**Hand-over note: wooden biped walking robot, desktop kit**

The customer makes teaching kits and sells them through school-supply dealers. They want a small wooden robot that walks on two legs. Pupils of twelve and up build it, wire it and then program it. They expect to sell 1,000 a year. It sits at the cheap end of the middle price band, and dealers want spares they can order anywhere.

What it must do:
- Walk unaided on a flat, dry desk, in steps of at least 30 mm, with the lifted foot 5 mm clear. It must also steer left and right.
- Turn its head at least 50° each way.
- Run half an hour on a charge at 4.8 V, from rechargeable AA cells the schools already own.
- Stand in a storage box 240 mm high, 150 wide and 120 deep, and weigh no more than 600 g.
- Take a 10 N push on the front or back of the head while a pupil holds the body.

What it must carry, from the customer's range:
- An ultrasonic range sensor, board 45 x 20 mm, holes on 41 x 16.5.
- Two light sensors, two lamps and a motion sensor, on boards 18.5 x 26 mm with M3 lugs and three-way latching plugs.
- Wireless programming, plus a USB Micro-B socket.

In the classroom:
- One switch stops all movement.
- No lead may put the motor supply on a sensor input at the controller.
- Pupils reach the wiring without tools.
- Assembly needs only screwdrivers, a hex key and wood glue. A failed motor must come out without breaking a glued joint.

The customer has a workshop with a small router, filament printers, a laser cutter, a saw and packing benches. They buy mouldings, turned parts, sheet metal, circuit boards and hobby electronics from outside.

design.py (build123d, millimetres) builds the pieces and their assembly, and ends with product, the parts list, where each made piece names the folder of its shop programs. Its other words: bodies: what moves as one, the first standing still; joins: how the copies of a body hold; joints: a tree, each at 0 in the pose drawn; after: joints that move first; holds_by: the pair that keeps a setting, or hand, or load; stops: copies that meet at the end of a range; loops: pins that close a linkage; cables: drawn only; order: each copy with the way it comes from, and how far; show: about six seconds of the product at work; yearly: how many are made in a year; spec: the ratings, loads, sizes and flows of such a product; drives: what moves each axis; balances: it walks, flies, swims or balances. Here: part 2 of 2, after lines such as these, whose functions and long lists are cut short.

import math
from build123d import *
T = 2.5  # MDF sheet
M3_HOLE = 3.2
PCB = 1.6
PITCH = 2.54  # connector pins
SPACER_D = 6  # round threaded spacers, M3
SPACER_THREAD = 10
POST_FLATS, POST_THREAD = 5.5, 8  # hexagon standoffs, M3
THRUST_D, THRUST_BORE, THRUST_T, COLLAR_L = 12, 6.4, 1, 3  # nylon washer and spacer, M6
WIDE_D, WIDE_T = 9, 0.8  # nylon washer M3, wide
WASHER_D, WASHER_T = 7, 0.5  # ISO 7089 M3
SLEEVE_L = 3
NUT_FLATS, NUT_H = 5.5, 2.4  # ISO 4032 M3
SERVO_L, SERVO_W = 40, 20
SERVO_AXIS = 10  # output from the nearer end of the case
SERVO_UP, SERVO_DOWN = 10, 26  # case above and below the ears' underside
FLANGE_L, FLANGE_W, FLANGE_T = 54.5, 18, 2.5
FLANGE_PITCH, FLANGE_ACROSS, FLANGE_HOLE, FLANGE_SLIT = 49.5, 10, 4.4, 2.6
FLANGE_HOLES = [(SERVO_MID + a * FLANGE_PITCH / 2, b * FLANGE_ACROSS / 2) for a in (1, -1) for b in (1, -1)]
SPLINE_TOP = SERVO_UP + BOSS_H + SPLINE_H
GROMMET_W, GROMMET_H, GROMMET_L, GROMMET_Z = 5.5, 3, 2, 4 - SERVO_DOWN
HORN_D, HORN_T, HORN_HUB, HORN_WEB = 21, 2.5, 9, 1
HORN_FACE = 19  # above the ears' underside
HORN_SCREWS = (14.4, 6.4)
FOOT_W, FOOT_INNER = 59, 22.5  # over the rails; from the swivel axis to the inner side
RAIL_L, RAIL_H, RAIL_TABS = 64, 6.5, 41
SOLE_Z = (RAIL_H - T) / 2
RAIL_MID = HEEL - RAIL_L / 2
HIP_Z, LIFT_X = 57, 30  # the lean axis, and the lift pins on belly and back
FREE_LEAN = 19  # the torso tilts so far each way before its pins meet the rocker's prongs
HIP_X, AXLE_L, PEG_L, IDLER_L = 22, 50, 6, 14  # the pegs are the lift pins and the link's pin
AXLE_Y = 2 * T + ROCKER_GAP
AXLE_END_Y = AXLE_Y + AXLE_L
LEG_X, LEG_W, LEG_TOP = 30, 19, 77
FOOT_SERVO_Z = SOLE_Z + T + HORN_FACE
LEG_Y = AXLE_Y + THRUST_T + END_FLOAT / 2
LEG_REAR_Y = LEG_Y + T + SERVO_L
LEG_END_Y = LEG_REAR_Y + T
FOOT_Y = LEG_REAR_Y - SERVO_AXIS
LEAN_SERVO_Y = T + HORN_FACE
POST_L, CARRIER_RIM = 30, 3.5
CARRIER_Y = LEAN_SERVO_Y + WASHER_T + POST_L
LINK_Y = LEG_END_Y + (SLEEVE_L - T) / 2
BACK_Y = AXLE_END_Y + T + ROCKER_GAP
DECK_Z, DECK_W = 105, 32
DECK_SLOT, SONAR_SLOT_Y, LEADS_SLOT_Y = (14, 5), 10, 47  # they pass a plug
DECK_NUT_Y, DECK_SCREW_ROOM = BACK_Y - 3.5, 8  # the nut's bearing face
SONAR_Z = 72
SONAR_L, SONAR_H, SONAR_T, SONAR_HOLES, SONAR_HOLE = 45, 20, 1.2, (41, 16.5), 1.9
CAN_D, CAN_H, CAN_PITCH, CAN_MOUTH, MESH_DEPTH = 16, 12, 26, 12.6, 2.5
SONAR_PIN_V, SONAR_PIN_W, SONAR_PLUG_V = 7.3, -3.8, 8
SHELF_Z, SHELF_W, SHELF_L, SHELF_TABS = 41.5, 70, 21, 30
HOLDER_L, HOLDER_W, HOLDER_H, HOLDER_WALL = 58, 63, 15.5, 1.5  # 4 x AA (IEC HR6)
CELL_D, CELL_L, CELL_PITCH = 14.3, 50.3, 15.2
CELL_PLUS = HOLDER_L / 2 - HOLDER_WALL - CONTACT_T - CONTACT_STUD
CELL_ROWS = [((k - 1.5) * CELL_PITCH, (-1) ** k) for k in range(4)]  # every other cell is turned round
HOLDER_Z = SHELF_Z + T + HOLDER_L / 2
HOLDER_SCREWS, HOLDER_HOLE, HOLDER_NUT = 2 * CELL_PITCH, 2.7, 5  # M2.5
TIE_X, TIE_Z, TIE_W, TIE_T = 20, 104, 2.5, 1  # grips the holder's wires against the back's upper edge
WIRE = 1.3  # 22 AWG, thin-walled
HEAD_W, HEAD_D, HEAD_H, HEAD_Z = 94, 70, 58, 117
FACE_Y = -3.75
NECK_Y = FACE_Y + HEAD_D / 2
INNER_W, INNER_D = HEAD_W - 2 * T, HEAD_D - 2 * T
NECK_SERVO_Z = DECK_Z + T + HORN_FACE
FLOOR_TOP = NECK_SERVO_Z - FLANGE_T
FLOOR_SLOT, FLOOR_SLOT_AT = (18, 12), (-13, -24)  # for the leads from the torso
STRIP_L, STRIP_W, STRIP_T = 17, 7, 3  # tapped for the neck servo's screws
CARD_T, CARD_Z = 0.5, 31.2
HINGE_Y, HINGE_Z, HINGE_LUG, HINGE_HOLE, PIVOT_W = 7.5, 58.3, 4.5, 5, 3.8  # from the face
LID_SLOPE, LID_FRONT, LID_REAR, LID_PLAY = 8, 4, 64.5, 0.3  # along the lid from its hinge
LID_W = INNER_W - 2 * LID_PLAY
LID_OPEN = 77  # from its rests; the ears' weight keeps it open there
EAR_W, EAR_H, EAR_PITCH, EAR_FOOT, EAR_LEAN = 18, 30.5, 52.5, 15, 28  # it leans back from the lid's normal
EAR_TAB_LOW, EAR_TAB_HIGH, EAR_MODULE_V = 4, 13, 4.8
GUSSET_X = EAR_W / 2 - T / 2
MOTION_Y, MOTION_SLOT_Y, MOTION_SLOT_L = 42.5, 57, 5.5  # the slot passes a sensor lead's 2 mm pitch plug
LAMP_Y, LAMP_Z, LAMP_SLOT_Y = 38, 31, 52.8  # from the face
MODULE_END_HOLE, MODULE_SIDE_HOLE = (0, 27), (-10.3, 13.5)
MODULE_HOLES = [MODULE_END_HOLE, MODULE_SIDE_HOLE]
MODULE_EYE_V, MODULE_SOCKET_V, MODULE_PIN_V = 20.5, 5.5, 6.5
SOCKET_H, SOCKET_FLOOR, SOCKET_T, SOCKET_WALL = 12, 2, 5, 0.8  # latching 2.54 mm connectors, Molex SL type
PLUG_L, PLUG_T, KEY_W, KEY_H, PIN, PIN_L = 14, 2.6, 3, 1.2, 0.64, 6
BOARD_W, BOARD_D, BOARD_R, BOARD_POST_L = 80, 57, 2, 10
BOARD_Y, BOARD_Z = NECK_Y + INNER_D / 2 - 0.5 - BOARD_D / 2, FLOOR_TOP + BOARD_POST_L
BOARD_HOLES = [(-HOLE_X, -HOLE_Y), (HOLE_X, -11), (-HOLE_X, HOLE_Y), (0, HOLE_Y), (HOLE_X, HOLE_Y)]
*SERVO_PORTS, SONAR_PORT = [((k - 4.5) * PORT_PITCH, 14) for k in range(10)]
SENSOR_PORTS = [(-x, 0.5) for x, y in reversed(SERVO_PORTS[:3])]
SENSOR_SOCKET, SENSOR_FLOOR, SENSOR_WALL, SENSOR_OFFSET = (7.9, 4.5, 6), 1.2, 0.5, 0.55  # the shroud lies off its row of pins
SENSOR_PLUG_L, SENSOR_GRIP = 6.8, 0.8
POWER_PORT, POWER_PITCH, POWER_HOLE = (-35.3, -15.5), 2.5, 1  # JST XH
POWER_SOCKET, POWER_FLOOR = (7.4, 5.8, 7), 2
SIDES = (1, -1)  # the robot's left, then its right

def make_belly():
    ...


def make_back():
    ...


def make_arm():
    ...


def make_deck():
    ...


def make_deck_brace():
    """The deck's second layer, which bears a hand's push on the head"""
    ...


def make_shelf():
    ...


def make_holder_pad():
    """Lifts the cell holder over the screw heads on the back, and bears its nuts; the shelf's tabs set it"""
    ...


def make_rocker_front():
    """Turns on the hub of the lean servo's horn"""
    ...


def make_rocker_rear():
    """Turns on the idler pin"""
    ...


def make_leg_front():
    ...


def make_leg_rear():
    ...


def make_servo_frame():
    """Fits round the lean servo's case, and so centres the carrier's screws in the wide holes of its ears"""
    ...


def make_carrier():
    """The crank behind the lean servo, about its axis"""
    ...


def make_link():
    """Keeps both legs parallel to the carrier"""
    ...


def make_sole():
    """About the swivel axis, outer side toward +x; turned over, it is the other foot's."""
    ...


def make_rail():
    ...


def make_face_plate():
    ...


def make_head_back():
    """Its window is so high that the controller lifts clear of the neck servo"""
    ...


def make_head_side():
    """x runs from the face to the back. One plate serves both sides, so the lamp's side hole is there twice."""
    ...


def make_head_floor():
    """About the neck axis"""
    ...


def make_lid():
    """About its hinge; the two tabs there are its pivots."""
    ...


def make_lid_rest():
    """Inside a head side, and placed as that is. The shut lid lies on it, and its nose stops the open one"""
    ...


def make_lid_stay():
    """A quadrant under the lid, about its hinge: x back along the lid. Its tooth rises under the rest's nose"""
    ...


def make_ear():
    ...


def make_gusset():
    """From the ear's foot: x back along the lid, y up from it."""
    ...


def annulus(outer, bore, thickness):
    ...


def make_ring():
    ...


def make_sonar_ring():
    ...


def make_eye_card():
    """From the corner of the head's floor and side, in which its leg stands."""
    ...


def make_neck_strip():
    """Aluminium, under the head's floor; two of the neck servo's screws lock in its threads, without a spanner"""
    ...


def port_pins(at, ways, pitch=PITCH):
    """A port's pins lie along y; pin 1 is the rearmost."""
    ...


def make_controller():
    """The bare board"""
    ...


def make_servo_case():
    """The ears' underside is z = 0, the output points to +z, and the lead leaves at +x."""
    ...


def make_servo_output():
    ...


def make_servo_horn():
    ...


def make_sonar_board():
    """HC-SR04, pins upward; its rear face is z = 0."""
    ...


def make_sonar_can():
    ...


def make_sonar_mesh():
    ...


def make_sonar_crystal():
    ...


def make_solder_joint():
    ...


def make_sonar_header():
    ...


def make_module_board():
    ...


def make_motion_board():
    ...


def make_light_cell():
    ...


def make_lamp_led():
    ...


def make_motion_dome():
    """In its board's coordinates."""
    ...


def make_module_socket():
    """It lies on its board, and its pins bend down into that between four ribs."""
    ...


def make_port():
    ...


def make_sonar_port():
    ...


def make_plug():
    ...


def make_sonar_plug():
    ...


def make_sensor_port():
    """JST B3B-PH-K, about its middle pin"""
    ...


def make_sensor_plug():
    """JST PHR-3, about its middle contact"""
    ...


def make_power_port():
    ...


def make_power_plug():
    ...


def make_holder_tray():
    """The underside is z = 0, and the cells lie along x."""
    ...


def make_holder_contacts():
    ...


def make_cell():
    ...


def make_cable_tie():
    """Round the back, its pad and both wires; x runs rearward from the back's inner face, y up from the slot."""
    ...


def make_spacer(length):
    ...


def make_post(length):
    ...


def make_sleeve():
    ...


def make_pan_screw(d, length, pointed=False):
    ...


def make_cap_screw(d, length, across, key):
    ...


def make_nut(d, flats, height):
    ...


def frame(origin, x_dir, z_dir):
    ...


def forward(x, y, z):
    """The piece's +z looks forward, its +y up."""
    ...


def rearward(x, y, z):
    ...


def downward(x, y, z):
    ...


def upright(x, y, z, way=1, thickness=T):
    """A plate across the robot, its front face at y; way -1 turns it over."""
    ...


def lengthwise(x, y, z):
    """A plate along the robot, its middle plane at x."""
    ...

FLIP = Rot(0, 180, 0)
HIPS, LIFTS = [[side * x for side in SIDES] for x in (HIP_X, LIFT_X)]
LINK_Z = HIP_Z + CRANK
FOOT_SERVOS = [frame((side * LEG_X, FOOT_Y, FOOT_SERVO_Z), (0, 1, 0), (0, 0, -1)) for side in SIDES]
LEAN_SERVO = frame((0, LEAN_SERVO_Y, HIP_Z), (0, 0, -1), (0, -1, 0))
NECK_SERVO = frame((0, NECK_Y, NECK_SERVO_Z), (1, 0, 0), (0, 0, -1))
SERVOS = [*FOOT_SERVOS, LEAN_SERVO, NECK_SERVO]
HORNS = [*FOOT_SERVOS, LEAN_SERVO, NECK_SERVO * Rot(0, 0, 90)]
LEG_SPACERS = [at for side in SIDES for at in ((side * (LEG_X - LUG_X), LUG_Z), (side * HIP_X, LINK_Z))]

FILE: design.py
CARRIER_POSTS = [(across, HIP_Z - along) for along, across in FLANGE_HOLES]
IDLER_Y = BACK_Y - IDLER_L
NECK_BOLTS = [(along, NECK_Y + across) for along, across in FLANGE_HOLES]
SONAR = forward(0, -T, SONAR_Z)
SONAR_CORNERS = [SONAR * Pos(a * SONAR_HOLES[0] / 2, b * SONAR_HOLES[1] / 2) for b in (1, -1) for a in SIDES]
SONAR_CANS = [SONAR * Pos(side * CAN_PITCH / 2, 0, SONAR_T) for side in SIDES]
SONAR_PLUG = SONAR * Location((0, SONAR_PLUG_V, SONAR_PIN_W), (-90, 0, 0))
HOLDER = frame((0, BACK_Y + 2 * T, HOLDER_Z), (0, 0, 1), (0, 1, 0))
HINGE = (0, FACE_Y + HINGE_Y, HEAD_Z + HINGE_Z)
LID = Location(HINGE, (LID_SLOPE, 0, 0)) * Pos(0, 0, T / 2)  # its upper face
EARS = [LID * Location((side * EAR_PITCH / 2, EAR_FOOT, 0), (90 - EAR_LEAN, 0, 0)) for side in SIDES]
LIGHTS = [ear * Pos(0, EAR_MODULE_V, 2 * T) for ear in EARS]
LAMPS = [frame((side * (HEAD_W / 2 + T), FACE_Y + LAMP_Y, HEAD_Z + LAMP_Z), (0, 0, side), (side, 0, 0)) for side in SIDES]
MOTION = LID * Location((0, MOTION_Y, T), (0, 0, 180))
MODULE_BOLTS = [module * Pos(hole) for module in LIGHTS + LAMPS for hole in MODULE_HOLES] + [MOTION * Pos(MODULE_SIDE_HOLE)]
MODULE_SOCKETS = [module * Location((0, MODULE_SOCKET_V, PCB + SOCKET_T / 2), (90, 0, 0)) for module in (*LIGHTS, *LAMPS, MOTION)]
BOARD = Pos(0, BOARD_Y, BOARD_Z + PCB)  # its upper face
SERVO_SOCKETS, SENSOR_SOCKETS = [[BOARD * Location((x, y, 0), (0, 0, 90)) for x, y in row] for row in (SERVO_PORTS, SENSOR_PORTS)]
PORTS = SERVO_SOCKETS + SENSOR_SOCKETS
SONAR_SOCKET = BOARD * Location((*SONAR_PORT, 0), (0, 0, 90))
POWER_SOCKET_AT = BOARD * Location((*POWER_PORT, 0), (0, 0, 90))
USED_PORTS = {"right lamp": 1, "right foot": 3, "lean": 4, "left foot": 5, "neck": 6, "left lamp": 8, "right light": 9, "motion": 10, "left light": 11}
USED_SERVO_PORTS = [k for k in USED_PORTS.values() if k < len(SERVO_PORTS)]
SEATED = Pos(0, 0, SOCKET_FLOOR)

if __name__ == "__main__":
    leg_front, leg_rear, sole, rail, arm = make_leg_front(), make_leg_rear(), make_sole(), make_rail(), make_arm()
    head_side, ear, gusset, eye_card = make_head_side(), make_ear(), make_gusset(), make_eye_card()
    ring, sonar_ring, lid_rest, lid_stay = make_ring(), make_sonar_ring(), make_lid_rest(), make_lid_stay()
    servo_case, servo_output, servo_horn = make_servo_case(), make_servo_output(), make_servo_horn()
    can, mesh, cell, port, lead_plug, sonar_plug = make_sonar_can(), make_sonar_mesh(), make_cell(), make_port(), make_plug(), make_sonar_plug()
    sensor_port, sensor_plug = make_sensor_port(), make_sensor_plug()
    module, module_socket, light_cell, lamp_led = make_module_board(), make_module_socket(), make_light_cell(), make_lamp_led()
    leg_spacer, axle, peg, sleeve = make_spacer(SERVO_L), make_spacer(AXLE_L), make_spacer(PEG_L), make_sleeve()
    post, board_post, neck_strip, sonar_screw = make_post(POST_L), make_post(BOARD_POST_L), make_neck_strip(), make_pan_screw(1.6, 8)
    m3x6, m3x8, m3x10, m3x12, m3x14 = [make_pan_screw(3, length) for length in (6, 8, 10, 12, 14)]
    small_screw, horn_screw = make_pan_screw(2.5, 6), make_pan_screw(1.7, 6, pointed=True)
    m3_nut, holder_nut, sonar_nut = make_nut(3, NUT_FLATS, NUT_H), make_nut(2.5, HOLDER_NUT, 2), make_nut(1.6, 3.2, 1.3)
    collar, solder_joint = annulus(THRUST_D, THRUST_BORE, COLLAR_L), make_solder_joint()
    washer, wide_washer, thrust_washer = annulus(WASHER_D, M3_HOLE, WASHER_T), annulus(WIDE_D, M3_HOLE, WIDE_T), annulus(THRUST_D, THRUST_BORE, THRUST_T)

    assembly = Compound(children=[
        upright(0, 0, 0) * make_belly(),  # Belly-1
        upright(0, BACK_Y, 0) * make_back(),  # Back-1
        *[upright(0, T, 0, side) * arm for side in SIDES],  # Arm
        Location((0, NECK_Y, DECK_Z)) * make_deck(),  # Deck-1
        Location((0, NECK_Y, DECK_Z - T)) * make_deck_brace(),  # Deck brace-1
        Location((0, BACK_Y + 2 * T, SHELF_Z)) * make_shelf(),  # Shelf-1
        upright(0, BACK_Y + T, 0) * make_holder_pad(),  # Holder pad-1
        upright(0, AXLE_Y - T, HIP_Z) * make_rocker_front(),  # Rocker front-1
        upright(0, AXLE_END_Y, HIP_Z) * make_rocker_rear(),  # Rocker rear-1
        *[upright(side * LEG_X, LEG_Y, HIP_Z, -side) * leg_front for side in SIDES],  # Leg front
        *[upright(side * LEG_X, LEG_REAR_Y, HIP_Z, -side) * leg_rear for side in SIDES],  # Leg rear
        Location((LEG_X, FOOT_Y, SOLE_Z)) * sole,  # Sole-1
        downward(-LEG_X, FOOT_Y, SOLE_Z + T) * sole,  # Sole-2
        *[lengthwise(side * (LEG_X - FOOT_INNER + x), FOOT_Y + RAIL_MID, RAIL_H / 2) * rail for side in SIDES for x in (T / 2, FOOT_W - T / 2)],  # Rail
        LEAN_SERVO * Pos(0, 0, FLANGE_T) * make_servo_frame(),  # Servo frame-1
        upright(0, CARRIER_Y, HIP_Z) * make_carrier(),  # Carrier-1
        upright(0, LINK_Y, LINK_Z) * make_link(),  # Link-1
        upright(0, FACE_Y, HEAD_Z) * make_face_plate(),  # Face plate-1
        upright(0, FACE_Y + HEAD_D - T, HEAD_Z) * make_head_back(),  # Head back-1
        *[lengthwise(side * (HEAD_W - T) / 2, FACE_Y, HEAD_Z) * head_side for side in SIDES],  # Head side
        Location((0, NECK_Y, FLOOR_TOP - T)) * make_head_floor(),  # Head floor-1
        LID * Pos(0, 0, -T) * make_lid(),  # Lid-1
        *[lengthwise(side * (INNER_W - T) / 2, FACE_Y, HEAD_Z) * lid_rest for side in SIDES],  # Lid rest
        *[LID * lengthwise(side * (LID_W - T) / 2, 0, -T / 2) * lid_stay for side in SIDES],  # Lid stay
        *[place * ear for place in EARS],  # Ear
        *[LID * lengthwise(side * EAR_PITCH / 2 + x, EAR_FOOT, 0) * gusset for side in SIDES for x in (GUSSET_X, -GUSSET_X)],  # Gusset
        *[upright(side * INNER_W / 2, FACE_Y + T, FLOOR_TOP, side, CARD_T) * eye_card for side in SIDES],  # Eye card
        *[place * Pos(0, 0, -T) * ring for place in MODULE_BOLTS],  # Ring
        *[place * Pos(0, 0, -T) * sonar_ring for place in SONAR_CORNERS],  # Sonar ring
        BOARD * Pos(0, 0, -PCB) * make_controller(),  # Controller-1

        *[place * servo_case for place in SERVOS],  # Servo case
        *[place * servo_output for place in SERVOS],  # Servo output
        *[place * servo_horn for place in HORNS],  # Servo horn
        SONAR * make_sonar_board(),  # Sonar board-1
        *[place * can for place in SONAR_CANS],  # Sonar can
        *[place * Pos(0, 0, CAN_H - MESH_DEPTH) * mesh for place in SONAR_CANS],  # Sonar mesh
        SONAR * Pos(0, -7.7, SONAR_T) * make_sonar_crystal(),  # Sonar crystal-1
        SONAR * make_sonar_header(),  # Sonar header-1
        *[SONAR * at * Pos(0, SONAR_PIN_V, SONAR_T) * solder_joint for at in GridLocations(PITCH, 0, 4, 1)],  # Sonar solder
        *[place * module for place in LIGHTS],  # Light board
        *[place * module_socket for place in MODULE_SOCKETS[:2]],  # Light socket
        *[place * Pos(0, MODULE_EYE_V, PCB) * light_cell for place in LIGHTS],  # Light cell
        *[place * module for place in LAMPS],  # Lamp board
        *[place * module_socket for place in MODULE_SOCKETS[2:4]],  # Lamp socket
        *[place * Pos(0, MODULE_EYE_V - 1, PCB) * lamp_led for place in LAMPS],  # Lamp LED
        MOTION * make_motion_board(),  # Motion board-1
        MODULE_SOCKETS[4] * module_socket,  # Motion socket-1
        MOTION * make_motion_dome(),  # Motion dome-1
        HOLDER * make_holder_tray(),  # Holder tray-1
        HOLDER * make_holder_contacts(),  # Holder contacts-1
        *[HOLDER * Location((way * (CELL_PLUS - CELL_L), y, HOLDER_WALL + CELL_D / 2), (0, 90 * way, 0)) * cell for y, way in CELL_ROWS],  # Cell
        *[place * port for place in SERVO_SOCKETS],  # Port
        *[place * sensor_port for place in SENSOR_SOCKETS],  # Sensor port
        SONAR_SOCKET * make_sonar_port(),  # Sonar port-1
        POWER_SOCKET_AT * make_power_port(),  # Power port-1
        *[place * SEATED * lead_plug for place in MODULE_SOCKETS],  # Plug
        *[PORTS[k] * SEATED * lead_plug for k in USED_SERVO_PORTS],  # Plug
        *[place * Pos(0, 0, SENSOR_FLOOR) * sensor_plug for place in SENSOR_SOCKETS],  # Sensor plug
        SONAR_PLUG * sonar_plug,  # Sonar plug-1
        SONAR_SOCKET * SEATED * sonar_plug,  # Sonar plug-2
        POWER_SOCKET_AT * Pos(0, 0, POWER_FLOOR) * make_power_plug(),  # Power plug-1
        frame((TIE_X, BACK_Y, TIE_Z), (0, 1, 0), (1, 0, 0)) * make_cable_tie(),  # Cable tie-1

        *[rearward(x, LEG_Y + T, z) * leg_spacer for x, z in LEG_SPACERS],  # Leg spacer
        *[rearward(x, AXLE_Y, HIP_Z) * axle for x in HIPS],  # Hip axle
        *[rearward(x, y, HIP_Z) * peg for y in (T, BACK_Y - PEG_L) for x in LIFTS],  # Lift pin
        *[forward(x, CARRIER_Y, z) * post for x, z in CARRIER_POSTS],  # Post
        *[Location((x, BOARD_Y + y, FLOOR_TOP)) * board_post for x, y in BOARD_HOLES],  # Board post
        rearward(0, IDLER_Y, HIP_Z) * make_spacer(IDLER_L),  # Idler pin-1
        forward(0, IDLER_Y, HIP_Z) * wide_washer,  # Idler washer-1
        *[rearward(x, LEG_END_Y, LINK_Z) * sleeve for x in HIPS],  # Link sleeve
        *[rearward(x, LEG_END_Y + SLEEVE_L, LINK_Z) * wide_washer for x in HIPS],  # Link washer
        rearward(0, CARRIER_Y + T, LINK_Z) * peg,  # Link pin-1
        *[rearward(x, AXLE_Y, HIP_Z) * thrust_washer for x in HIPS],  # Thrust washer
        *[forward(x, AXLE_END_Y, HIP_Z) * collar for x in HIPS],  # Hip collar
        *[rearward(x, LEAN_SERVO_Y, z) * washer for x, z in CARRIER_POSTS],  # Washer
        *[Location((x, y, NECK_SERVO_Z)) * washer for x, y in NECK_BOLTS],  # Washer

        *[place * Pos(0, 0, SPLINE_TOP + HORN_WEB) * small_screw for place in SERVOS[:3]],  # Spline screw
        NECK_SERVO * Pos(0, 0, SPLINE_TOP + HORN_WEB) * make_cap_screw(2.5, 6, 4.5, 2),  # Neck spline screw-1
        *[place * at * Pos(0, 0, HORN_FACE + T) * horn_screw for place in HORNS for at in GridLocations(*reversed(HORN_SCREWS), 2, 2)],  # Horn screw
        *[forward(x, LEG_Y, z) * m3x10 for x, z in LEG_SPACERS],  # Leg screw
        *[rearward(x, LEG_END_Y, z) * m3x10 for x, z in LEG_SPACERS[::2]],  # Leg screw
        *[rearward(x, LEG_END_Y + SLEEVE_L + WIDE_T, LINK_Z) * m3x14 for x in HIPS],  # Link screw
        *[forward(x, AXLE_Y - T, HIP_Z) * m3x8 for x in HIPS],  # Hip screw
        *[rearward(x, AXLE_END_Y + T, HIP_Z) * m3x8 for x in HIPS],  # Hip screw
        *[forward(x, 0, HIP_Z) * m3x8 for x in LIFTS],  # Belly screw
        *[rearward(x, BACK_Y + T, HIP_Z) * m3x8 for x in (*LIFTS, 0)],  # Back screw
        rearward(0, BACK_Y + T, DECK_Z) * m3x10,  # Deck screw-1
        forward(0, IDLER_Y - WIDE_T, HIP_Z) * m3x6,  # Idler screw-1
        *[forward(x, LEAN_SERVO_Y - FLANGE_T - T, z) * m3x12 for x, z in CARRIER_POSTS],  # Lean servo screw
        *[rearward(x, CARRIER_Y + T, z) * m3x8 for x, z in CARRIER_POSTS],  # Carrier screw
        forward(0, CARRIER_Y, LINK_Z) * m3x8,  # Carrier screw-5
        *[Location((x, y, NECK_SERVO_Z + WASHER_T)) * m3x10 for x, y in NECK_BOLTS],  # Neck servo screw
        *[downward(x, BOARD_Y + y, FLOOR_TOP - T) * m3x6 for x, y in BOARD_HOLES],  # Board screw
        *[BOARD * Pos(hole) * m3x6 for hole in BOARD_HOLES],  # Board screw
        *[place * Pos(0, 0, PCB) * m3x10 for place in MODULE_BOLTS],  # Module screw
        *[place * Pos(0, 0, -2 * T) * FLIP * m3_nut for place in MODULE_BOLTS],  # Nut
        frame((0, DECK_NUT_Y, DECK_Z), (0, 0, 1), (0, -1, 0)) * m3_nut,  # Nut-10
        *[Location((x, NECK_Y, FLOOR_TOP - T - STRIP_T)) * neck_strip for x, y in NECK_BOLTS[::2]],  # Neck strip
        *[place * Pos(0, 0, SONAR_T) * sonar_screw for place in SONAR_CORNERS[:2]],  # Sonar screw
        *[place * Pos(0, 0, -2 * T) * FLIP * sonar_nut for place in SONAR_CORNERS[:2]],  # Sonar nut
        *[HOLDER * Pos(0, side * HOLDER_SCREWS / 2, HOLDER_WALL) * small_screw for side in SIDES],  # Holder screw
        *[forward(side * HOLDER_SCREWS / 2, BACK_Y + T, HOLDER_Z) * holder_nut for side in SIDES],  # Holder nut
    ])


# ================================================================ product
def n(name, *numbers):
    return [f"{name}-{k}" for k in numbers]


def span(name, first, last):
    return n(name, *range(first, last + 1))


def way_of(place, local=(0, 0, 1)):
    """A direction of a placed piece, in the robot's frame."""
    return [round(v, 4) for v in (place * Pos(local)).position - place.position]


def put(copies, way=None, travel=15):
    return {"put": copies, "from": way, "travel": travel} if way else {"put": copies}


def group(name, *steps):
    return {"group": name, "steps": list(steps)}


LEFT, RIGHT, REAR, FRONT, ABOVE, BELOW = [1, 0, 0], [-1, 0, 0], [0, 1, 0], [0, -1, 0], [0, 0, 1], [0, 0, -1]
OUTWARD = {1: LEFT, 2: RIGHT}
INWARD = {1: RIGHT, 2: LEFT}


def servo(k):
    return n("Servo case", k) + n("Servo output", k) + n("Servo horn", k)


def horn_screws(k):
    return span("Horn screw", 4 * k - 3, 4 * k)


def on_output(k):
    return n("Servo output", k) + n("Servo horn", k) + (n("Spline screw", k) if k < 4 else ["Neck spline screw-1"]) + horn_screws(k)


def leg_body(k):
    return [f"{name}-{k}" for name in ("Leg front", "Leg rear", "Servo case", "Link sleeve", "Link washer", "Link screw")] + \
        n("Leg spacer", 2 * k - 1, 2 * k) + n("Leg screw", 2 * k - 1, 2 * k, 4 + k)


def foot_body(k):
    return n("Sole", k) + n("Rail", 2 * k - 1, 2 * k) + on_output(k)


def bolts(first, last):
    return span("Ring", first, last) + span("Module screw", first, last) + span("Nut", first, last)


def light(k):
    return n("Light board", k) + n("Light socket", k) + n("Light cell", k)


def lamp(k):
    return n("Lamp board", k) + n("Lamp socket", k) + n("Lamp LED", k)


MOTION_UNIT = ["Motion board-1", "Motion socket-1", "Motion dome-1"]
SONAR_UNIT = ["Sonar board-1", "Sonar crystal-1", "Sonar header-1", *n("Sonar can", 1, 2), *n("Sonar mesh", 1, 2), *span("Sonar solder", 1, 4)]
OTHER_PORTS = [*span("Sensor port", 1, len(SENSOR_PORTS)), "Sonar port-1", "Power port-1"]
BOARD_PORTS = [*span("Port", 1, len(SERVO_PORTS)), *OTHER_PORTS]
BOARD_PLUGS = [*span("Plug", 6, 5 + len(USED_SERVO_PORTS)), *span("Sensor plug", 1, len(SENSOR_PORTS)), "Sonar plug-2", "Power plug-1"]


def leg_group(k):
    return group(
        f"leg {k}", put(n("Leg front", k)), put(servo(k), REAR), put(n("Spline screw", k), BELOW),
        put(n("Leg spacer", 2 * k - 1, 2 * k), REAR, 50), put(n("Leg screw", 2 * k - 1, 2 * k), FRONT),
        put(n("Leg rear", k), REAR), put(n("Leg screw", 4 + k), REAR),
        put(n("Sole", k), BELOW), put(horn_screws(k), BELOW), put(n("Rail", 2 * k - 1), INWARD[k]), put(n("Rail", 2 * k), OUTWARD[k]))


def module_steps(unit, place, first, last):
    """Rings, module, screws and nuts."""
    out, back = way_of(place), way_of(place, (0, 0, -1))
    return [put(span("Ring", first, last), out), put(unit, out), put(span("Module screw", first, last), out), put(span("Nut", first, last), back, 6)]


def sensor_group(name, unit, k):
    """A sensor comes with its lead glued in, so that only the lead's other end is loose."""
    return group(name, put(unit), put(n("Plug", k), way_of(MODULE_SOCKETS[k - 1])))


def ear_group(k):
    return group(f"ear {k}", put(n("Ear", k)), *module_steps([f"@light {k}"], LIGHTS[k - 1], 2 * k - 1, 2 * k))


def side_group(k):
    return group(f"side {k}", put(n("Head side", k)), *module_steps(lamp(k), LAMPS[k - 1], 2 * k + 3, 2 * k + 4), put(n("Plug", 2 + k), REAR))


LID_UP = way_of(LID)
ORDER = [
    sensor_group("light 1", light(1), 1), sensor_group("light 2", light(2), 2), sensor_group("motion", MOTION_UNIT, 5),
    leg_group(1), leg_group(2), ear_group(1), ear_group(2), side_group(1), side_group(2),
    group("lid", put(["Lid-1"]), *[put(n("Lid stay", k), OUTWARD[k]) for k in (1, 2)], put(span("Gusset", 1, 4), LID_UP),
          *module_steps(["@motion"], MOTION, 9, 9),
          put(["@ear 1"], way_of(EARS[0]), 30), put(["@ear 2"], way_of(EARS[1]), 30)),
    group("controller", put(["Controller-1"]), put(BOARD_PORTS, ABOVE)),
    group("head back", put(["Head back-1"]), put(n("Lid rest", 1, 2), FRONT)),
    # The neck's spline screw has a hexagon socket: a stubby 2 mm key reaches it from the torso's open side, and the head lifts off.
    # The sensors' leads go through the lid with their modules. All leads are plugged in last, under the open lid; their plugs stand here in the order
    group("head", put(["Head floor-1"]), put(servo(4)[:2], ABOVE, 30), put(["Servo horn-4"], BELOW), put(n("Neck strip", 1, 2), BELOW), put(span("Washer", 5, 8), ABOVE), put(span("Neck servo screw", 1, 4), ABOVE),
          put(["Neck spline screw-1"], BELOW), put(span("Board post", 1, 5), ABOVE), put(span("Board screw", 1, 5), BELOW),
          put(["Deck-1"], BELOW), put(["Deck brace-1"], BELOW), put(horn_screws(4), BELOW),
          put(["@controller"], ABOVE, 30), put(span("Board screw", 6, 10), ABOVE), put(BOARD_PLUGS, ABOVE),
          put(["@side 1"], LEFT), put(["@lid"], RIGHT, 110), put(["@side 2"], RIGHT),
          put(n("Eye card", 1, 2), FRONT), put(["Face plate-1"], FRONT), put(["@head back"], REAR, 50)),
    group("sonar", put(SONAR_UNIT), put(["Sonar plug-1"], ABOVE)),
    group("carrier", put(["Carrier-1"]), put(["Link pin-1"], REAR), put(["Carrier screw-5"], FRONT),
          put(["Idler pin-1"], FRONT), put(["Idler washer-1"], FRONT), put(["Idler screw-1"], FRONT)),
    group("lean servo", put(servo(3)[:2]), put(["Servo frame-1"], FRONT), put(span("Washer", 1, 4), REAR), put(span("Post", 1, 4), REAR),
          put(span("Lean servo screw", 1, 4), FRONT), put(["@carrier"], REAR), put(span("Carrier screw", 1, 4), REAR)),
    group("rocker", put(["Rocker front-1"]), put(n("Hip axle", 1, 2), REAR), put(n("Hip screw", 1, 2), FRONT)),
    group("back", put(["Back-1"]), put(n("Lift pin", 3, 4), FRONT), put(n("Back screw", 1, 2), REAR), put(["Holder pad-1"], REAR), put(["Shelf-1"], REAR)),
    put(["Belly-1"]), put(["Servo horn-3"], REAR), put(horn_screws(3), FRONT), put(n("Lift pin", 1, 2), REAR), put(n("Belly screw", 1, 2), FRONT),
    put(span("Sonar ring", 1, 4), FRONT), put(["@sonar"], FRONT), put(n("Sonar screw", 1, 2), FRONT), put(n("Sonar nut", 1, 2), REAR),
    put(["@rocker"], REAR), put(["@lean servo"], REAR, 60), put(["Spline screw-3"], FRONT),
    put(n("Thrust washer", 1, 2), REAR, 60), put(["@leg 1"], REAR, 60), put(["@leg 2"], REAR, 60), put(n("Hip collar", 1, 2), REAR),
    put(n("Link sleeve", 1, 2), REAR), put(["Link-1"], REAR), put(n("Link washer", 1, 2), REAR), put(n("Link screw", 1, 2), REAR),
    put(["Rocker rear-1"], REAR), put(n("Hip screw", 3, 4), REAR),
    put(["@head"], REAR, 70), *[put(n("Arm", k), OUTWARD[k]) for k in (1, 2)],
    put(["@back"], REAR), put(["Back screw-3"], REAR), {"put": ["Nut-10"], "path": [[0, 0, -10], [60, 0, 0]]}, put(["Deck screw-1"], REAR),
    *[{"put": n("Holder nut", k), "path": [[0, -3, 0], [side * 40, 0, 0]]} for k, side in enumerate(SIDES, 1)],
    put(["Holder tray-1", "Holder contacts-1"], REAR, 25), put(n("Holder screw", 1, 2), REAR, 25),
    {"put": ["Cable tie-1"], "in_place": "tied"}, put(span("Cell", 1, 4), REAR, 25),
]

# The back is only screwed on: without it, linkage, legs and lean servo come out to the rear.
GLUED = [("Belly-1", "Arm-1"), ("Belly-1", "Arm-2"), ("Belly-1", "Deck-1"), ("Deck-1", "Deck brace-1"), ("Back-1", "Shelf-1"), ("Back-1", "Holder pad-1"),
         ("Belly-1", "Sonar ring-3"), ("Belly-1", "Sonar ring-4"), ("Face plate-1", "Head floor-1"), ("Head back-1", "Head floor-1"),
         *[(f"Head side-{k}", f"Lid rest-{k}") for k in (1, 2)], *[("Lid-1", f"Lid stay-{k}") for k in (1, 2)],
         *[(f"Sole-{(k + 1) // 2}", f"Rail-{k}") for k in range(1, 5)],
         *[(wall, f"Head side-{k}") for wall in ("Face plate-1", "Head back-1", "Head floor-1") for k in (1, 2)],
         *[("Face plate-1", f"Eye card-{k}") for k in (1, 2)],
         *zip(n("Plug", 1, 2, 5), [*n("Light socket", 1, 2), "Motion socket-1"]),  # by the customer, before packing
         *[(f"Gusset-{k}", plate) for k in range(1, 5) for plate in ("Lid-1", f"Ear-{(k + 1) // 2}")]]
PLUGGED = [*zip(n("Plug", 3, 4), n("Lamp socket", 1, 2)),
           *zip(BOARD_PLUGS, [*[f"Port-{k + 1}" for k in USED_SERVO_PORTS], *OTHER_PORTS]), ("Sonar plug-1", "Sonar header-1")]

# Rails
#   VBAT  4.8 V from four NiMH cells, through the holder's 3 A fuse and the red and black wires to the power port; 2.9 A with all servos stalled.
#   VSRV  VBAT behind the board's 3 A resettable fuse and the switch's transistor: nine servo ports.
#         The slide switch in the head's back is the stop: it cuts every drive. Under 4 V a comparator does the same, until it is slid off and on.
#   +3V3  0.5 A from the controller's regulator, fed by VSRV (3.6 to 6.5 V) or USB: Wi-Fi module, three sensor ports and the step-up converter.
#   +5V   15 mA from that converter: the sonar port.
# Drives and sensors; each servo has its own bridge and potentiometer, and takes 0.7 A at stall
#   right foot, lean, left foot and neck servos: servo ports 4, 5, 6 and 7, each by its flat three-core lead
#   right and left lamps: servo ports 2 and 9; right light sensor, motion sensor, left light sensor: sensor ports 1, 2 and 3
#   Servo ports are Molex SL, 2.54 mm pitch, and sensor ports JST PH, 2 mm: neither takes the other's plug.
#   sonar: the sonar port, by four wires; its own pins have no key, and orange goes to its ground pin
CORE, BEND = 1, 4.2  # a core of a flat lead; radius of the bends
SERVO_CORES, MODULE_CORES = ("black", "red", "white"), ("black", "red", "yellow")  # ground, supply, signal
BOARD_TOP = BOARD_Z + PCB
PLUG_TOP, SENSOR_PLUG_TOP = BOARD_TOP + SOCKET_FLOOR + PLUG_L, BOARD_TOP + SENSOR_FLOOR + SENSOR_PLUG_L
GAP_Z = DECK_Z + T + 4.5  # where the leads loop round the neck, between deck and head
SLOT_X, SLOT_Y = FLOOR_SLOT_AT[0], NECK_Y + FLOOR_SLOT_AT[1]
LANE = 3.6  # between flat leads


def run(body, *corners):
    """Points and directions of a lead that lies along these corners on one body, rounded at each."""
    points = [Vector(corner) for corner in corners]
    ways = [(b - a).normalized() for a, b in zip(points, points[1:])]
    through = [(points[0], ways[0])]
    for corner, before, after in zip(points[1:], ways, ways[1:]):
        reach = BEND * math.tan(math.radians(before.get_angle(after)) / 2)
        through += [(corner - before * reach, before), (corner + after * reach, after)]
    through.append((points[-1], ways[-1]))
    return [(body, at, way) for k, (at, way) in enumerate(through) if k == 0 or (at - through[k - 1][0]).length > 0.3]


def wire(colour, through, d=WIRE):
    return {"d": d, "finish": f"{colour} plastic",
            "through": [[body, [round(v, 2) for v in at], [round(v, 3) for v in way]] for body, at, way in through]}


def flat_lead(colours, across, through):
    """Three cores side by side; they start in a row along across, and follow the bends without twisting."""
    rows = [Vector(across)]
    for (_, _, before), (_, _, after) in zip(through, through[1:]):
        rows.append(rows[-1] - (before + after) * (rows[-1].dot(after) / (1 + before.dot(after))))
    return [wire(colour, [(body, at + row * (k - 1) * CORE, way) for (body, at, way), row in zip(through, rows)], CORE) for k, colour in enumerate(colours)]


def spot(place, *local):
    return tuple((place * Pos(*local)).position)


def into_port(name, rise=5.8):
    """The last corner and the end of a lead, at its plug on the controller."""
    x, y, _ = PORTS[USED_PORTS[name]].position
    return (x, y, PLUG_TOP + rise), (x, y, PLUG_TOP if USED_PORTS[name] in USED_SERVO_PORTS else SENSOR_PLUG_TOP)


def up_into_head(x, y, low, high, *rest):
    """From the right under the head's floor, up through its slot, and on over the controller."""
    return run("head", (x - 5, y, low), (x, y, low), (x, y, high), *rest)


def round_the_neck(name, lane, below):
    """A servo lead from under the deck to its port."""
    x = lane * LANE
    return [*run("torso", (below, LEADS_SLOT_Y, DECK_Z - BEND - 1), (x, LEADS_SLOT_Y, DECK_Z - BEND - 1), (x, LEADS_SLOT_Y, GAP_Z), (x - 4, LEADS_SLOT_Y + 3, GAP_Z)),
            *up_into_head(SLOT_X + 6, SLOT_Y - lane * LANE, GAP_Z, PLUG_TOP + 7 + 2 * lane, *into_port(name))]


def servo_lead(place, through):
    return flat_lead(SERVO_CORES, way_of(place, (0, 1, 0)), through)


def foot_lead(k, name):
    side, (x, y, z) = SIDES[k], spot(FOOT_SERVOS[k], SERVO_AXIS + GROMMET_L, 0, GROMMET_Z)
    inner, low, body = side * (HIP_X - 5.5), z - 9, name.replace("foot", "leg")  # it dips under the lift pin's path
    return servo_lead(FOOT_SERVOS[k], [*run(body, (x, y, z), (x, y + BEND, z), (x, y + BEND, low), (inner, y + BEND, low), (inner, y - 18, low),
                                            (inner, y - 18, HIP_Z), (inner, y - 20, HIP_Z + 3)), *round_the_neck(name, side, side * 10)])


def lean_lead():
    x, y, z = spot(LEAN_SERVO, SERVO_AXIS + GROMMET_L, 0, GROMMET_Z)
    low, beside = z - 2 * BEND, SERVO_W / 2 + 2.5
    return servo_lead(LEAN_SERVO, [*run("carrier", (x, y, z), (x, y, low), (beside, y, low), (beside, y, HIP_Z), (beside, y + 2, HIP_Z + 3)),
                                   *round_the_neck("lean", 0, 7)])


def neck_lead():
    x, y, z = spot(NECK_SERVO, SERVO_AXIS + GROMMET_L, 0, GROMMET_Z)
    return servo_lead(NECK_SERVO, run("head", (x, y, z), (x + BEND, y, z), (x + BEND, y, PLUG_TOP + 5.8), *into_port("neck")))


def sonar_wire(k):
    """It loops round the neck's left side."""
    x, y, z = spot(SONAR_PLUG, (k - 1.5) * PITCH, 0, PLUG_L)
    port_x, port_y = port_pins(SONAR_PORT, 4)[k]
    riser, rear, high, front = SLOT_X + 1.5 * (k - 4), LEADS_SLOT_Y + 1.5 * (2 - k), GAP_Z + 3, SLOT_Y + LANE
    return [*run("torso", (x, y, z), (x, y, z + BEND), (x, SONAR_SLOT_Y, z + BEND), (x, SONAR_SLOT_Y, GAP_Z), (x + 4, SONAR_SLOT_Y - 2.5, GAP_Z)),
            *run("head", (0, rear, high), (riser, rear, high), (riser, front, high), (riser, front, PLUG_TOP + 12),
                 (port_x, BOARD_Y + port_y, PLUG_TOP + 6), (port_x, BOARD_Y + port_y, PLUG_TOP))]

def power_wire(k):
    """From the holder's corner through the cable tie, and round the neck's right side."""
    x, y, z = spot(HOLDER, HOLDER_L / 2, TIE_X + 7 + 1.4 * k, WIRE / 2)
    pin, tied, low = (POWER_PORT[0], BOARD_Y + POWER_PORT[1] + (k - 0.5) * POWER_PITCH), z + BEND + WIRE * k, GAP_Z + 1 + WIRE * k
    end = BOARD_TOP + POWER_FLOOR + POWER_SOCKET[2] + 0.5
    return [*run("torso", (x, y, z), (x, y, tied), (TIE_X - 6, y, tied), (TIE_X - 15, y, low), (-8, y - 5, low)),
            *up_into_head(SLOT_X - 7, SLOT_Y + 1.5 * (k - 1), low, end + BEND + 0.5, (*pin, end + BEND + 0.5), (*pin, end))]


def module_lead(k, through):
    return flat_lead(MODULE_CORES, way_of(MODULE_SOCKETS[k], (1, 0, 0)), through)


def lamp_lead(k, name):
    x, y, z = spot(MODULE_SOCKETS[2 + k], 0, 0, SOCKET_FLOOR + PLUG_L)
    slot_y, gap, (corner, end) = FACE_Y + LAMP_SLOT_Y, SIDES[k] * (INNER_W + BOARD_W) / 4, into_port(name, 7.5)
    return module_lead(2 + k, run("head", (x, y, z), (x, slot_y, z), (gap, slot_y, z), (gap, slot_y, corner[2]), corner, end))


def from_the_front(name):
    """A lead from the lid hangs in a loop, which pays out as the lid opens."""
    (x, y, z), end = into_port(name, 4.9)
    return run("head", (x, y - 15, z - 4.5), (x, y - 15, z), (x, y, z), end)


def light_lead(k, name):
    tail, (x, y, z) = [spot(MODULE_SOCKETS[k], 0, 0, SOCKET_FLOOR + PLUG_L + reach) for reach in (0, 4.5)]
    inner = SIDES[k] * 6
    return module_lead(k, [*run("lid", tail, (x, y, z), (inner, y + 2, z), (inner, y + 3, z - BEND)), *from_the_front(name)])


def motion_lead():
    x, y, z = spot(LID.inverse() * MODULE_SOCKETS[4], 0, 0, SOCKET_FLOOR + PLUG_L)
    under = -T - 3.7
    return module_lead(4, [*run("lid", *[spot(LID, x, *at) for at in ((y, z), (y + BEND, z), (y + BEND, under), (8, under + 1), (7, under - 4))]), *from_the_front("motion")])


CABLES = [*foot_lead(0, "left foot"), *foot_lead(1, "right foot"), *lean_lead(), *neck_lead(),
          *[wire(colour, sonar_wire(k)) for k, colour in enumerate(("orange", "yellow", "green", "blue"))],
          *[wire(colour, power_wire(k)) for k, colour in enumerate(("black", "red"))],
          *lamp_lead(0, "left lamp"), *lamp_lead(1, "right lamp"), *light_lead(0, "left light"), *light_lead(1, "right light"), *motion_lead()]

PLATES = ["Belly", "Back", "Arm", "Deck", "Deck brace", "Shelf", "Holder pad", "Rocker front", "Rocker rear", "Leg front", "Leg rear", "Sole", "Rail",
          "Servo frame", "Carrier", "Link", "Face plate", "Head back", "Head side", "Head floor", "Lid", "Lid rest", "Lid stay", "Ear", "Gusset", "Ring", "Sonar ring"]
SERVO = "hobby servo standard 40 g, 40 x 20 x 36, plastic gears, 4.8 V, 0.32 N m, 0.7 A at stall, with round horn"
SONAR_NAME = "ultrasonic range sensor module HC-SR04, 5 V 15 mA"
LIGHT_NAME = "light sensor module, 3.3 V 1 mA, 3-way latching socket"
LAMP_NAME = "blue LED module, 5 V 20 mA, 3-way latching socket"
MOTION_NAME = "passive infrared motion sensor module, 3.3 V 1 mA, 3-way latching socket"
HOLDER_NAME = "battery holder 4 x AA, 58 x 63 x 15.5, leads, with 3 A resettable fuse, 4.8 V"
# Stall torque 0.32 N m at 4.8 V, a third of it in steady use; 0.23 s for 60 degrees.
SERVO_RATING = {"rated": 0.11, "peak": 0.32, "speed": 260}
# With both feet flat, the weight passes the standing foot's inner rail at 14 degrees of lean, and is 2.3 mm beyond it at FREE_LEAN.
# The rest of the lean lifts the other foot by 8 mm.
LEAN, SWIVEL, NECK = 30, 30, 60
GAIT_SWIVEL = 20


def unit(name, material, finish, grams, **more):
    return {"bought": name, "material": material, "finish": finish, "grams": grams, **more}


def tapped(d, pitch, start, end, y=0):
    return {"male": False, "d": d, "pitch": pitch, "from": [0, y, start], "to": [0, y, end]}


def spacer_threads(length, depth):
    return [tapped(3, 0.5, 0, length)] if length <= 2 * depth else [tapped(3, 0.5, 0, depth), tapped(3, 0.5, length, length - depth)]


def spacer_entry(length, metal=True):
    name, material, finish, density = ("aluminium", "aluminium", "black anodised aluminium", 2.7) if metal else ("acetal", "acetal (POM)", "white plastic", 1.41)
    grams = math.pi / 4 * (SPACER_D ** 2 * length - 2.7 ** 2 * min(length, 2 * SPACER_THREAD)) * density / 1000
    return unit(f"round threaded spacer M3 x {length}, female-female, outside {SPACER_D}, {name}", material, finish, round(grams, 1),
                threads=spacer_threads(length, SPACER_THREAD))


def post_entry(length, grams):
    return unit(f"hexagon standoff M3 x {length}, female-female, {POST_FLATS} across flats, aluminium", "aluminium", "black anodised aluminium", grams,
                threads=spacer_threads(length, POST_THREAD))


def black(size, *names):
    return {name: {"bought": size, "finish": "blackened steel"} for name in names}


def hinge(name, on, moves, at, axis, limit=None):
    return {"name": name, "type": "hinge", "on": on, "moves": moves, "at": list(at), "axis": axis, **({"range": [-limit, limit]} if limit else {})}


def stance(side, lean):
    """The torso leans to this side, with its lift pins under the rocker's prongs."""
    return {"lean": side * lean, "rocker": -side * FREE_LEAN}


def step(side, swivel):
    """Shift the weight, lift the other foot, swing it forward and set it down; the head keeps looking ahead."""
    return [{"move": stance(side, FREE_LEAN), "seconds": 0.5}, {"move": stance(side, LEAN), "seconds": 0.3},
            {"move": dict.fromkeys(("left swivel", "right swivel", "neck"), swivel), "seconds": 0.5}, {"move": stance(side, FREE_LEAN), "seconds": 0.3}]


product = {
    "name": "Desktop biped kit robot of laser-cut MDF",
    "yearly": 1000,
    "pieces": {
        **{name: {"folder": name.lower().replace(" ", "_"), "material": "MDF", "finish": "MDF"} for name in PLATES},
        "Eye card": {"folder": "eye_card", "material": "card", "finish": "white card"},
        "Controller": {"folder": "controller", "material": "FR4", "finish": "black plastic"},
        "Neck strip": {"folder": "neck_strip", "material": "aluminium", "finish": "aluminium",
                       "threads": [tapped(3, 0.5, STRIP_T, 0, side * FLANGE_ACROSS / 2) for side in SIDES]},
        "Servo case": unit(SERVO, "ABS", "black plastic", 38.5),  # with its lead
        "Servo output": unit(SERVO, "acetal (POM)", "white plastic", 0.3, threads=[tapped(2.5, 0.45, SPLINE_TOP, SPLINE_TOP - 5.8)]),
        "Servo horn": unit(SERVO, "PA6", "black plastic", 1.2),
        "Sonar board": unit(SONAR_NAME, "FR4", "#16365c plastic", 3),
        "Sonar can": unit(SONAR_NAME, "aluminium", "aluminium", 2.2),
        "Sonar mesh": unit(SONAR_NAME, "ABS", "#2c2a22 plastic", 0.1),
        "Sonar crystal": unit(SONAR_NAME, "steel", "nickel", 0.5),
        "Sonar header": unit(SONAR_NAME, "PA6", "black plastic", 0.4),
        "Sonar solder": unit(SONAR_NAME, "brass", "nickel", 0.01),
        "Light board": unit(LIGHT_NAME, "FR4", "white plastic", 1.6),
        "Light socket": unit(LIGHT_NAME, "PA6", "black plastic", 0.7),
        "Light cell": unit(LIGHT_NAME, "acrylic", "clear", 0.1),
        "Lamp board": unit(LAMP_NAME, "FR4", "white plastic", 1.6),
        "Lamp socket": unit(LAMP_NAME, "PA6", "black plastic", 0.7),
        "Lamp LED": unit(LAMP_NAME, "acrylic", "clear", 0.3),
        "Motion board": unit(MOTION_NAME, "FR4", "white plastic", 1.6),
        "Motion socket": unit(MOTION_NAME, "PA6", "black plastic", 0.7),
        "Motion dome": unit(MOTION_NAME, "HDPE", "white plastic", 1),
        "Holder tray": unit(HOLDER_NAME, "PP", "black plastic", 10),
        "Holder contacts": unit(HOLDER_NAME, "spring steel, nickel plated", "nickel", 2, flexible=True),
        "Cell": {"bought": "CELL AA", "finish": "white plastic", "grams": 26},  # nickel-metal hydride, 1.2 V 1900 mAh
        "Port": unit("latching pin header 1x3, 2.54 mm pitch, shrouded, 3 A", "PA6", "black plastic", 0.6),
        "Sensor port": unit("pin header JST PH 1x3, 2 mm pitch, 2 A", "PA6", "white plastic", 0.2),
        "Sonar port": unit("latching pin header 1x4, 2.54 mm pitch, shrouded, 3 A", "PA6", "black plastic", 0.8),
        "Power port": unit("pin header JST XH 1x2, 2.5 mm pitch, 3 A", "PA6", "white plastic", 0.3),
        "Plug": unit("keyed crimp plug 1x3, 2.54 mm pitch, 3 A", "PA6", "black plastic", 0.4),
        "Sensor plug": unit("crimp plug JST PH 1x3, 2 mm pitch, 2 A", "PA6", "white plastic", 0.15),
        "Sonar plug": unit("keyed crimp plug 1x4, 2.54 mm pitch, 3 A", "PA6", "black plastic", 0.5),
        "Power plug": unit("crimp plug JST XH 1x2, 2.5 mm pitch, 3 A", "PA6", "white plastic", 0.2),
        "Leg spacer": spacer_entry(SERVO_L, metal=False),
        "Hip axle": spacer_entry(AXLE_L),
        "Idler pin": spacer_entry(IDLER_L),
        **dict.fromkeys(("Lift pin", "Link pin"), spacer_entry(PEG_L)),
        "Post": post_entry(POST_L, 1.9),
        "Board post": post_entry(BOARD_POST_L, 0.6),
        "Link sleeve": unit("round spacer M3 x 3, bore 3.2, outside 6, nylon", "PA6", "white plastic", 0.07),
        **dict.fromkeys(("Link washer", "Idler washer"), unit("plastic washer M3, 3.2 x 9 x 0.8, wide, nylon", "PA6", "white plastic", 0.05)),
        "Thrust washer": unit("plastic washer M6, 6.4 x 12 x 1, thin, nylon", "PA6", "white plastic", 0.09),
        "Hip collar": unit("round spacer M6 x 3, bore 6.4, outside 12, nylon", "PA6", "white plastic", 0.28),
        "Cable tie": unit("cable tie 2.5 x 100, nylon, 80 N", "PA6", "black plastic", 0.1, flexible=True),
        **black("ISO7045 M3x6", "Board screw", "Idler screw"),
        **black("ISO7045 M3x8", "Carrier screw", "Hip screw", "Belly screw", "Back screw"),
        **black("ISO7045 M3x10", "Leg screw", "Deck screw", "Neck servo screw", "Module screw"),  # the neck servo's with a nylon patch
        **black("ISO7045 M3x12", "Lean servo screw"),
        **black("ISO7045 M3x14", "Link screw"),
        **black("ISO4762 M2.5x6", "Neck spline screw"),
        **black("ISO7045 M2.5x6", "Spline screw", "Holder screw"),
        **black("ISO7045 M1.6x8", "Sonar screw"),
        **black("TAPPING 1.7x6", "Horn screw"),
        **black("ISO4032 M3", "Nut"),
        **black("ISO4032 M2.5", "Holder nut"),
        **black("ISO4032 M1.6", "Sonar nut"),
        **black("ISO7089 M3", "Washer"),
    },
    "bodies": {
        "carrier": ["Servo case-3", "Servo frame-1", "Carrier-1", "Link pin-1", *span("Post", 1, 4),
                    *span("Washer", 1, 4), *span("Lean servo screw", 1, 4), *span("Carrier screw", 1, 5)],
        "torso": ["Belly-1", "Back-1", "Deck-1", "Deck brace-1", "Shelf-1", "Holder pad-1", *n("Arm", 1, 2), *on_output(3), *on_output(4),
                  "Idler pin-1", "Idler washer-1", "Idler screw-1", *span("Lift pin", 1, 4),
                  *n("Belly screw", 1, 2), *span("Back screw", 1, 3), "Deck screw-1", "Nut-10", "Cable tie-1",
                  *SONAR_UNIT, "Sonar plug-1", *span("Sonar ring", 1, 4), *n("Sonar screw", 1, 2), *n("Sonar nut", 1, 2),
                  "Holder tray-1", "Holder contacts-1", *n("Holder screw", 1, 2), *n("Holder nut", 1, 2), *span("Cell", 1, 4)],
        "rocker": ["Rocker front-1", "Rocker rear-1", *n("Hip axle", 1, 2), *span("Hip screw", 1, 4), *n("Thrust washer", 1, 2), *n("Hip collar", 1, 2)],
        "link": ["Link-1"],
        "left leg": leg_body(1),
        "right leg": leg_body(2),
        "left foot": foot_body(1),
        "right foot": foot_body(2),
        "head": ["Head floor-1", "Face plate-1", "Head back-1", "Servo case-4", "Controller-1", *n("Head side", 1, 2), *n("Lid rest", 1, 2), *n("Eye card", 1, 2),
                 *span("Washer", 5, 8), *span("Neck servo screw", 1, 4), *n("Neck strip", 1, 2), *span("Board post", 1, 5), *span("Board screw", 1, 10),
                 *BOARD_PORTS, *BOARD_PLUGS, *lamp(1), *lamp(2), *bolts(5, 8), *n("Plug", 3, 4)],
        "lid": ["Lid-1", *n("Lid stay", 1, 2), *n("Ear", 1, 2), *span("Gusset", 1, 4), *light(1), *light(2), *bolts(1, 4), *MOTION_UNIT, *bolts(9, 9), *n("Plug", 1, 2, 5)],
    },
    "joins": [*[[a, b, "glue"] for a, b in GLUED], *[[a, b, "press"] for a, b in PLUGGED],
              *[[port_copy, "Controller-1", "solder"] for port_copy in BOARD_PORTS],
              *[[cell_copy, "Holder tray-1", "snap"] for cell_copy in span("Cell", 1, 4)], ["Cable tie-1", "Back-1", "tie"]],
    "joints": [
        # The rocker is not driven: the feet keep it level on the floor until the lift pins take it along.
        {**hinge("lean", "carrier", "torso", (0, LEAN_SERVO_Y - SERVO_UP - 1, HIP_Z), REAR, LEAN), "after": {"rocker": 0}},
        hinge("rocker", "torso", "rocker", (0, AXLE_Y - T / 2, HIP_Z), REAR, FREE_LEAN),
        hinge("link", "carrier", "link", (0, LINK_Y + T / 2, LINK_Z), REAR),
        hinge("left hip", "rocker", "left leg", (HIP_X, LEG_Y + T / 2, HIP_Z), REAR),
        hinge("right hip", "rocker", "right leg", (-HIP_X, LEG_Y + T / 2, HIP_Z), REAR),
        # A foot turns alone while the robot stands on it, with the other lifted clear.
        *[{**hinge(f"{name} swivel", f"{name} leg", f"{name} foot", (side * LEG_X, FOOT_Y, FOOT_SERVO_Z - SERVO_UP - 1), ABOVE, SWIVEL),
           "after": stance(side, LEAN)} for name, side in zip(("left", "right"), SIDES)],
        hinge("neck", "torso", "head", (0, NECK_Y, NECK_SERVO_Z - SERVO_UP - 1), ABOVE, NECK),
        {**hinge("lid", "head", "lid", HINGE, LEFT), "range": [0, LID_OPEN], "holds_by": "hand"},
    ],
    "stops": [*[{"joint": "rocker", "at": side * FREE_LEAN, "between": [f"Lift pin-{k}", "Rocker front-1"]} for k, side in enumerate(SIDES, 1)],
              {"joint": "lid", "at": 0, "between": ["Lid-1", "Lid rest-1"]}, {"joint": "lid", "at": LID_OPEN, "between": ["Lid stay-1", "Lid rest-1"]}],
    "loops": [{"between": ["link", leg], "at": [x, LINK_Y + T / 2, LINK_Z], "axis": REAR} for leg, x in zip(("left leg", "right leg"), HIPS)],
    "drives": [{"joint": joint, "by": n("Servo case", k) + n("Servo output", k), **SERVO_RATING}
               for k, joint in enumerate(("left swivel", "right swivel", "lean", "neck"), 1)],
    "balances": True,
    "cables": CABLES,
    "order": ORDER,
    "show": [
        {"move": {"neck": 40}, "seconds": 0.4}, {"move": {"neck": -40}, "seconds": 0.6}, {"move": {"neck": 0}, "seconds": 0.4},
        *step(1, -GAIT_SWIVEL), *step(-1, GAIT_SWIVEL), *step(1, 0),
        {"move": {"lean": 0, "rocker": 0}, "seconds": 0.4},
    ],
    "spec": {"grams": 500, "volts": 4.8},
}
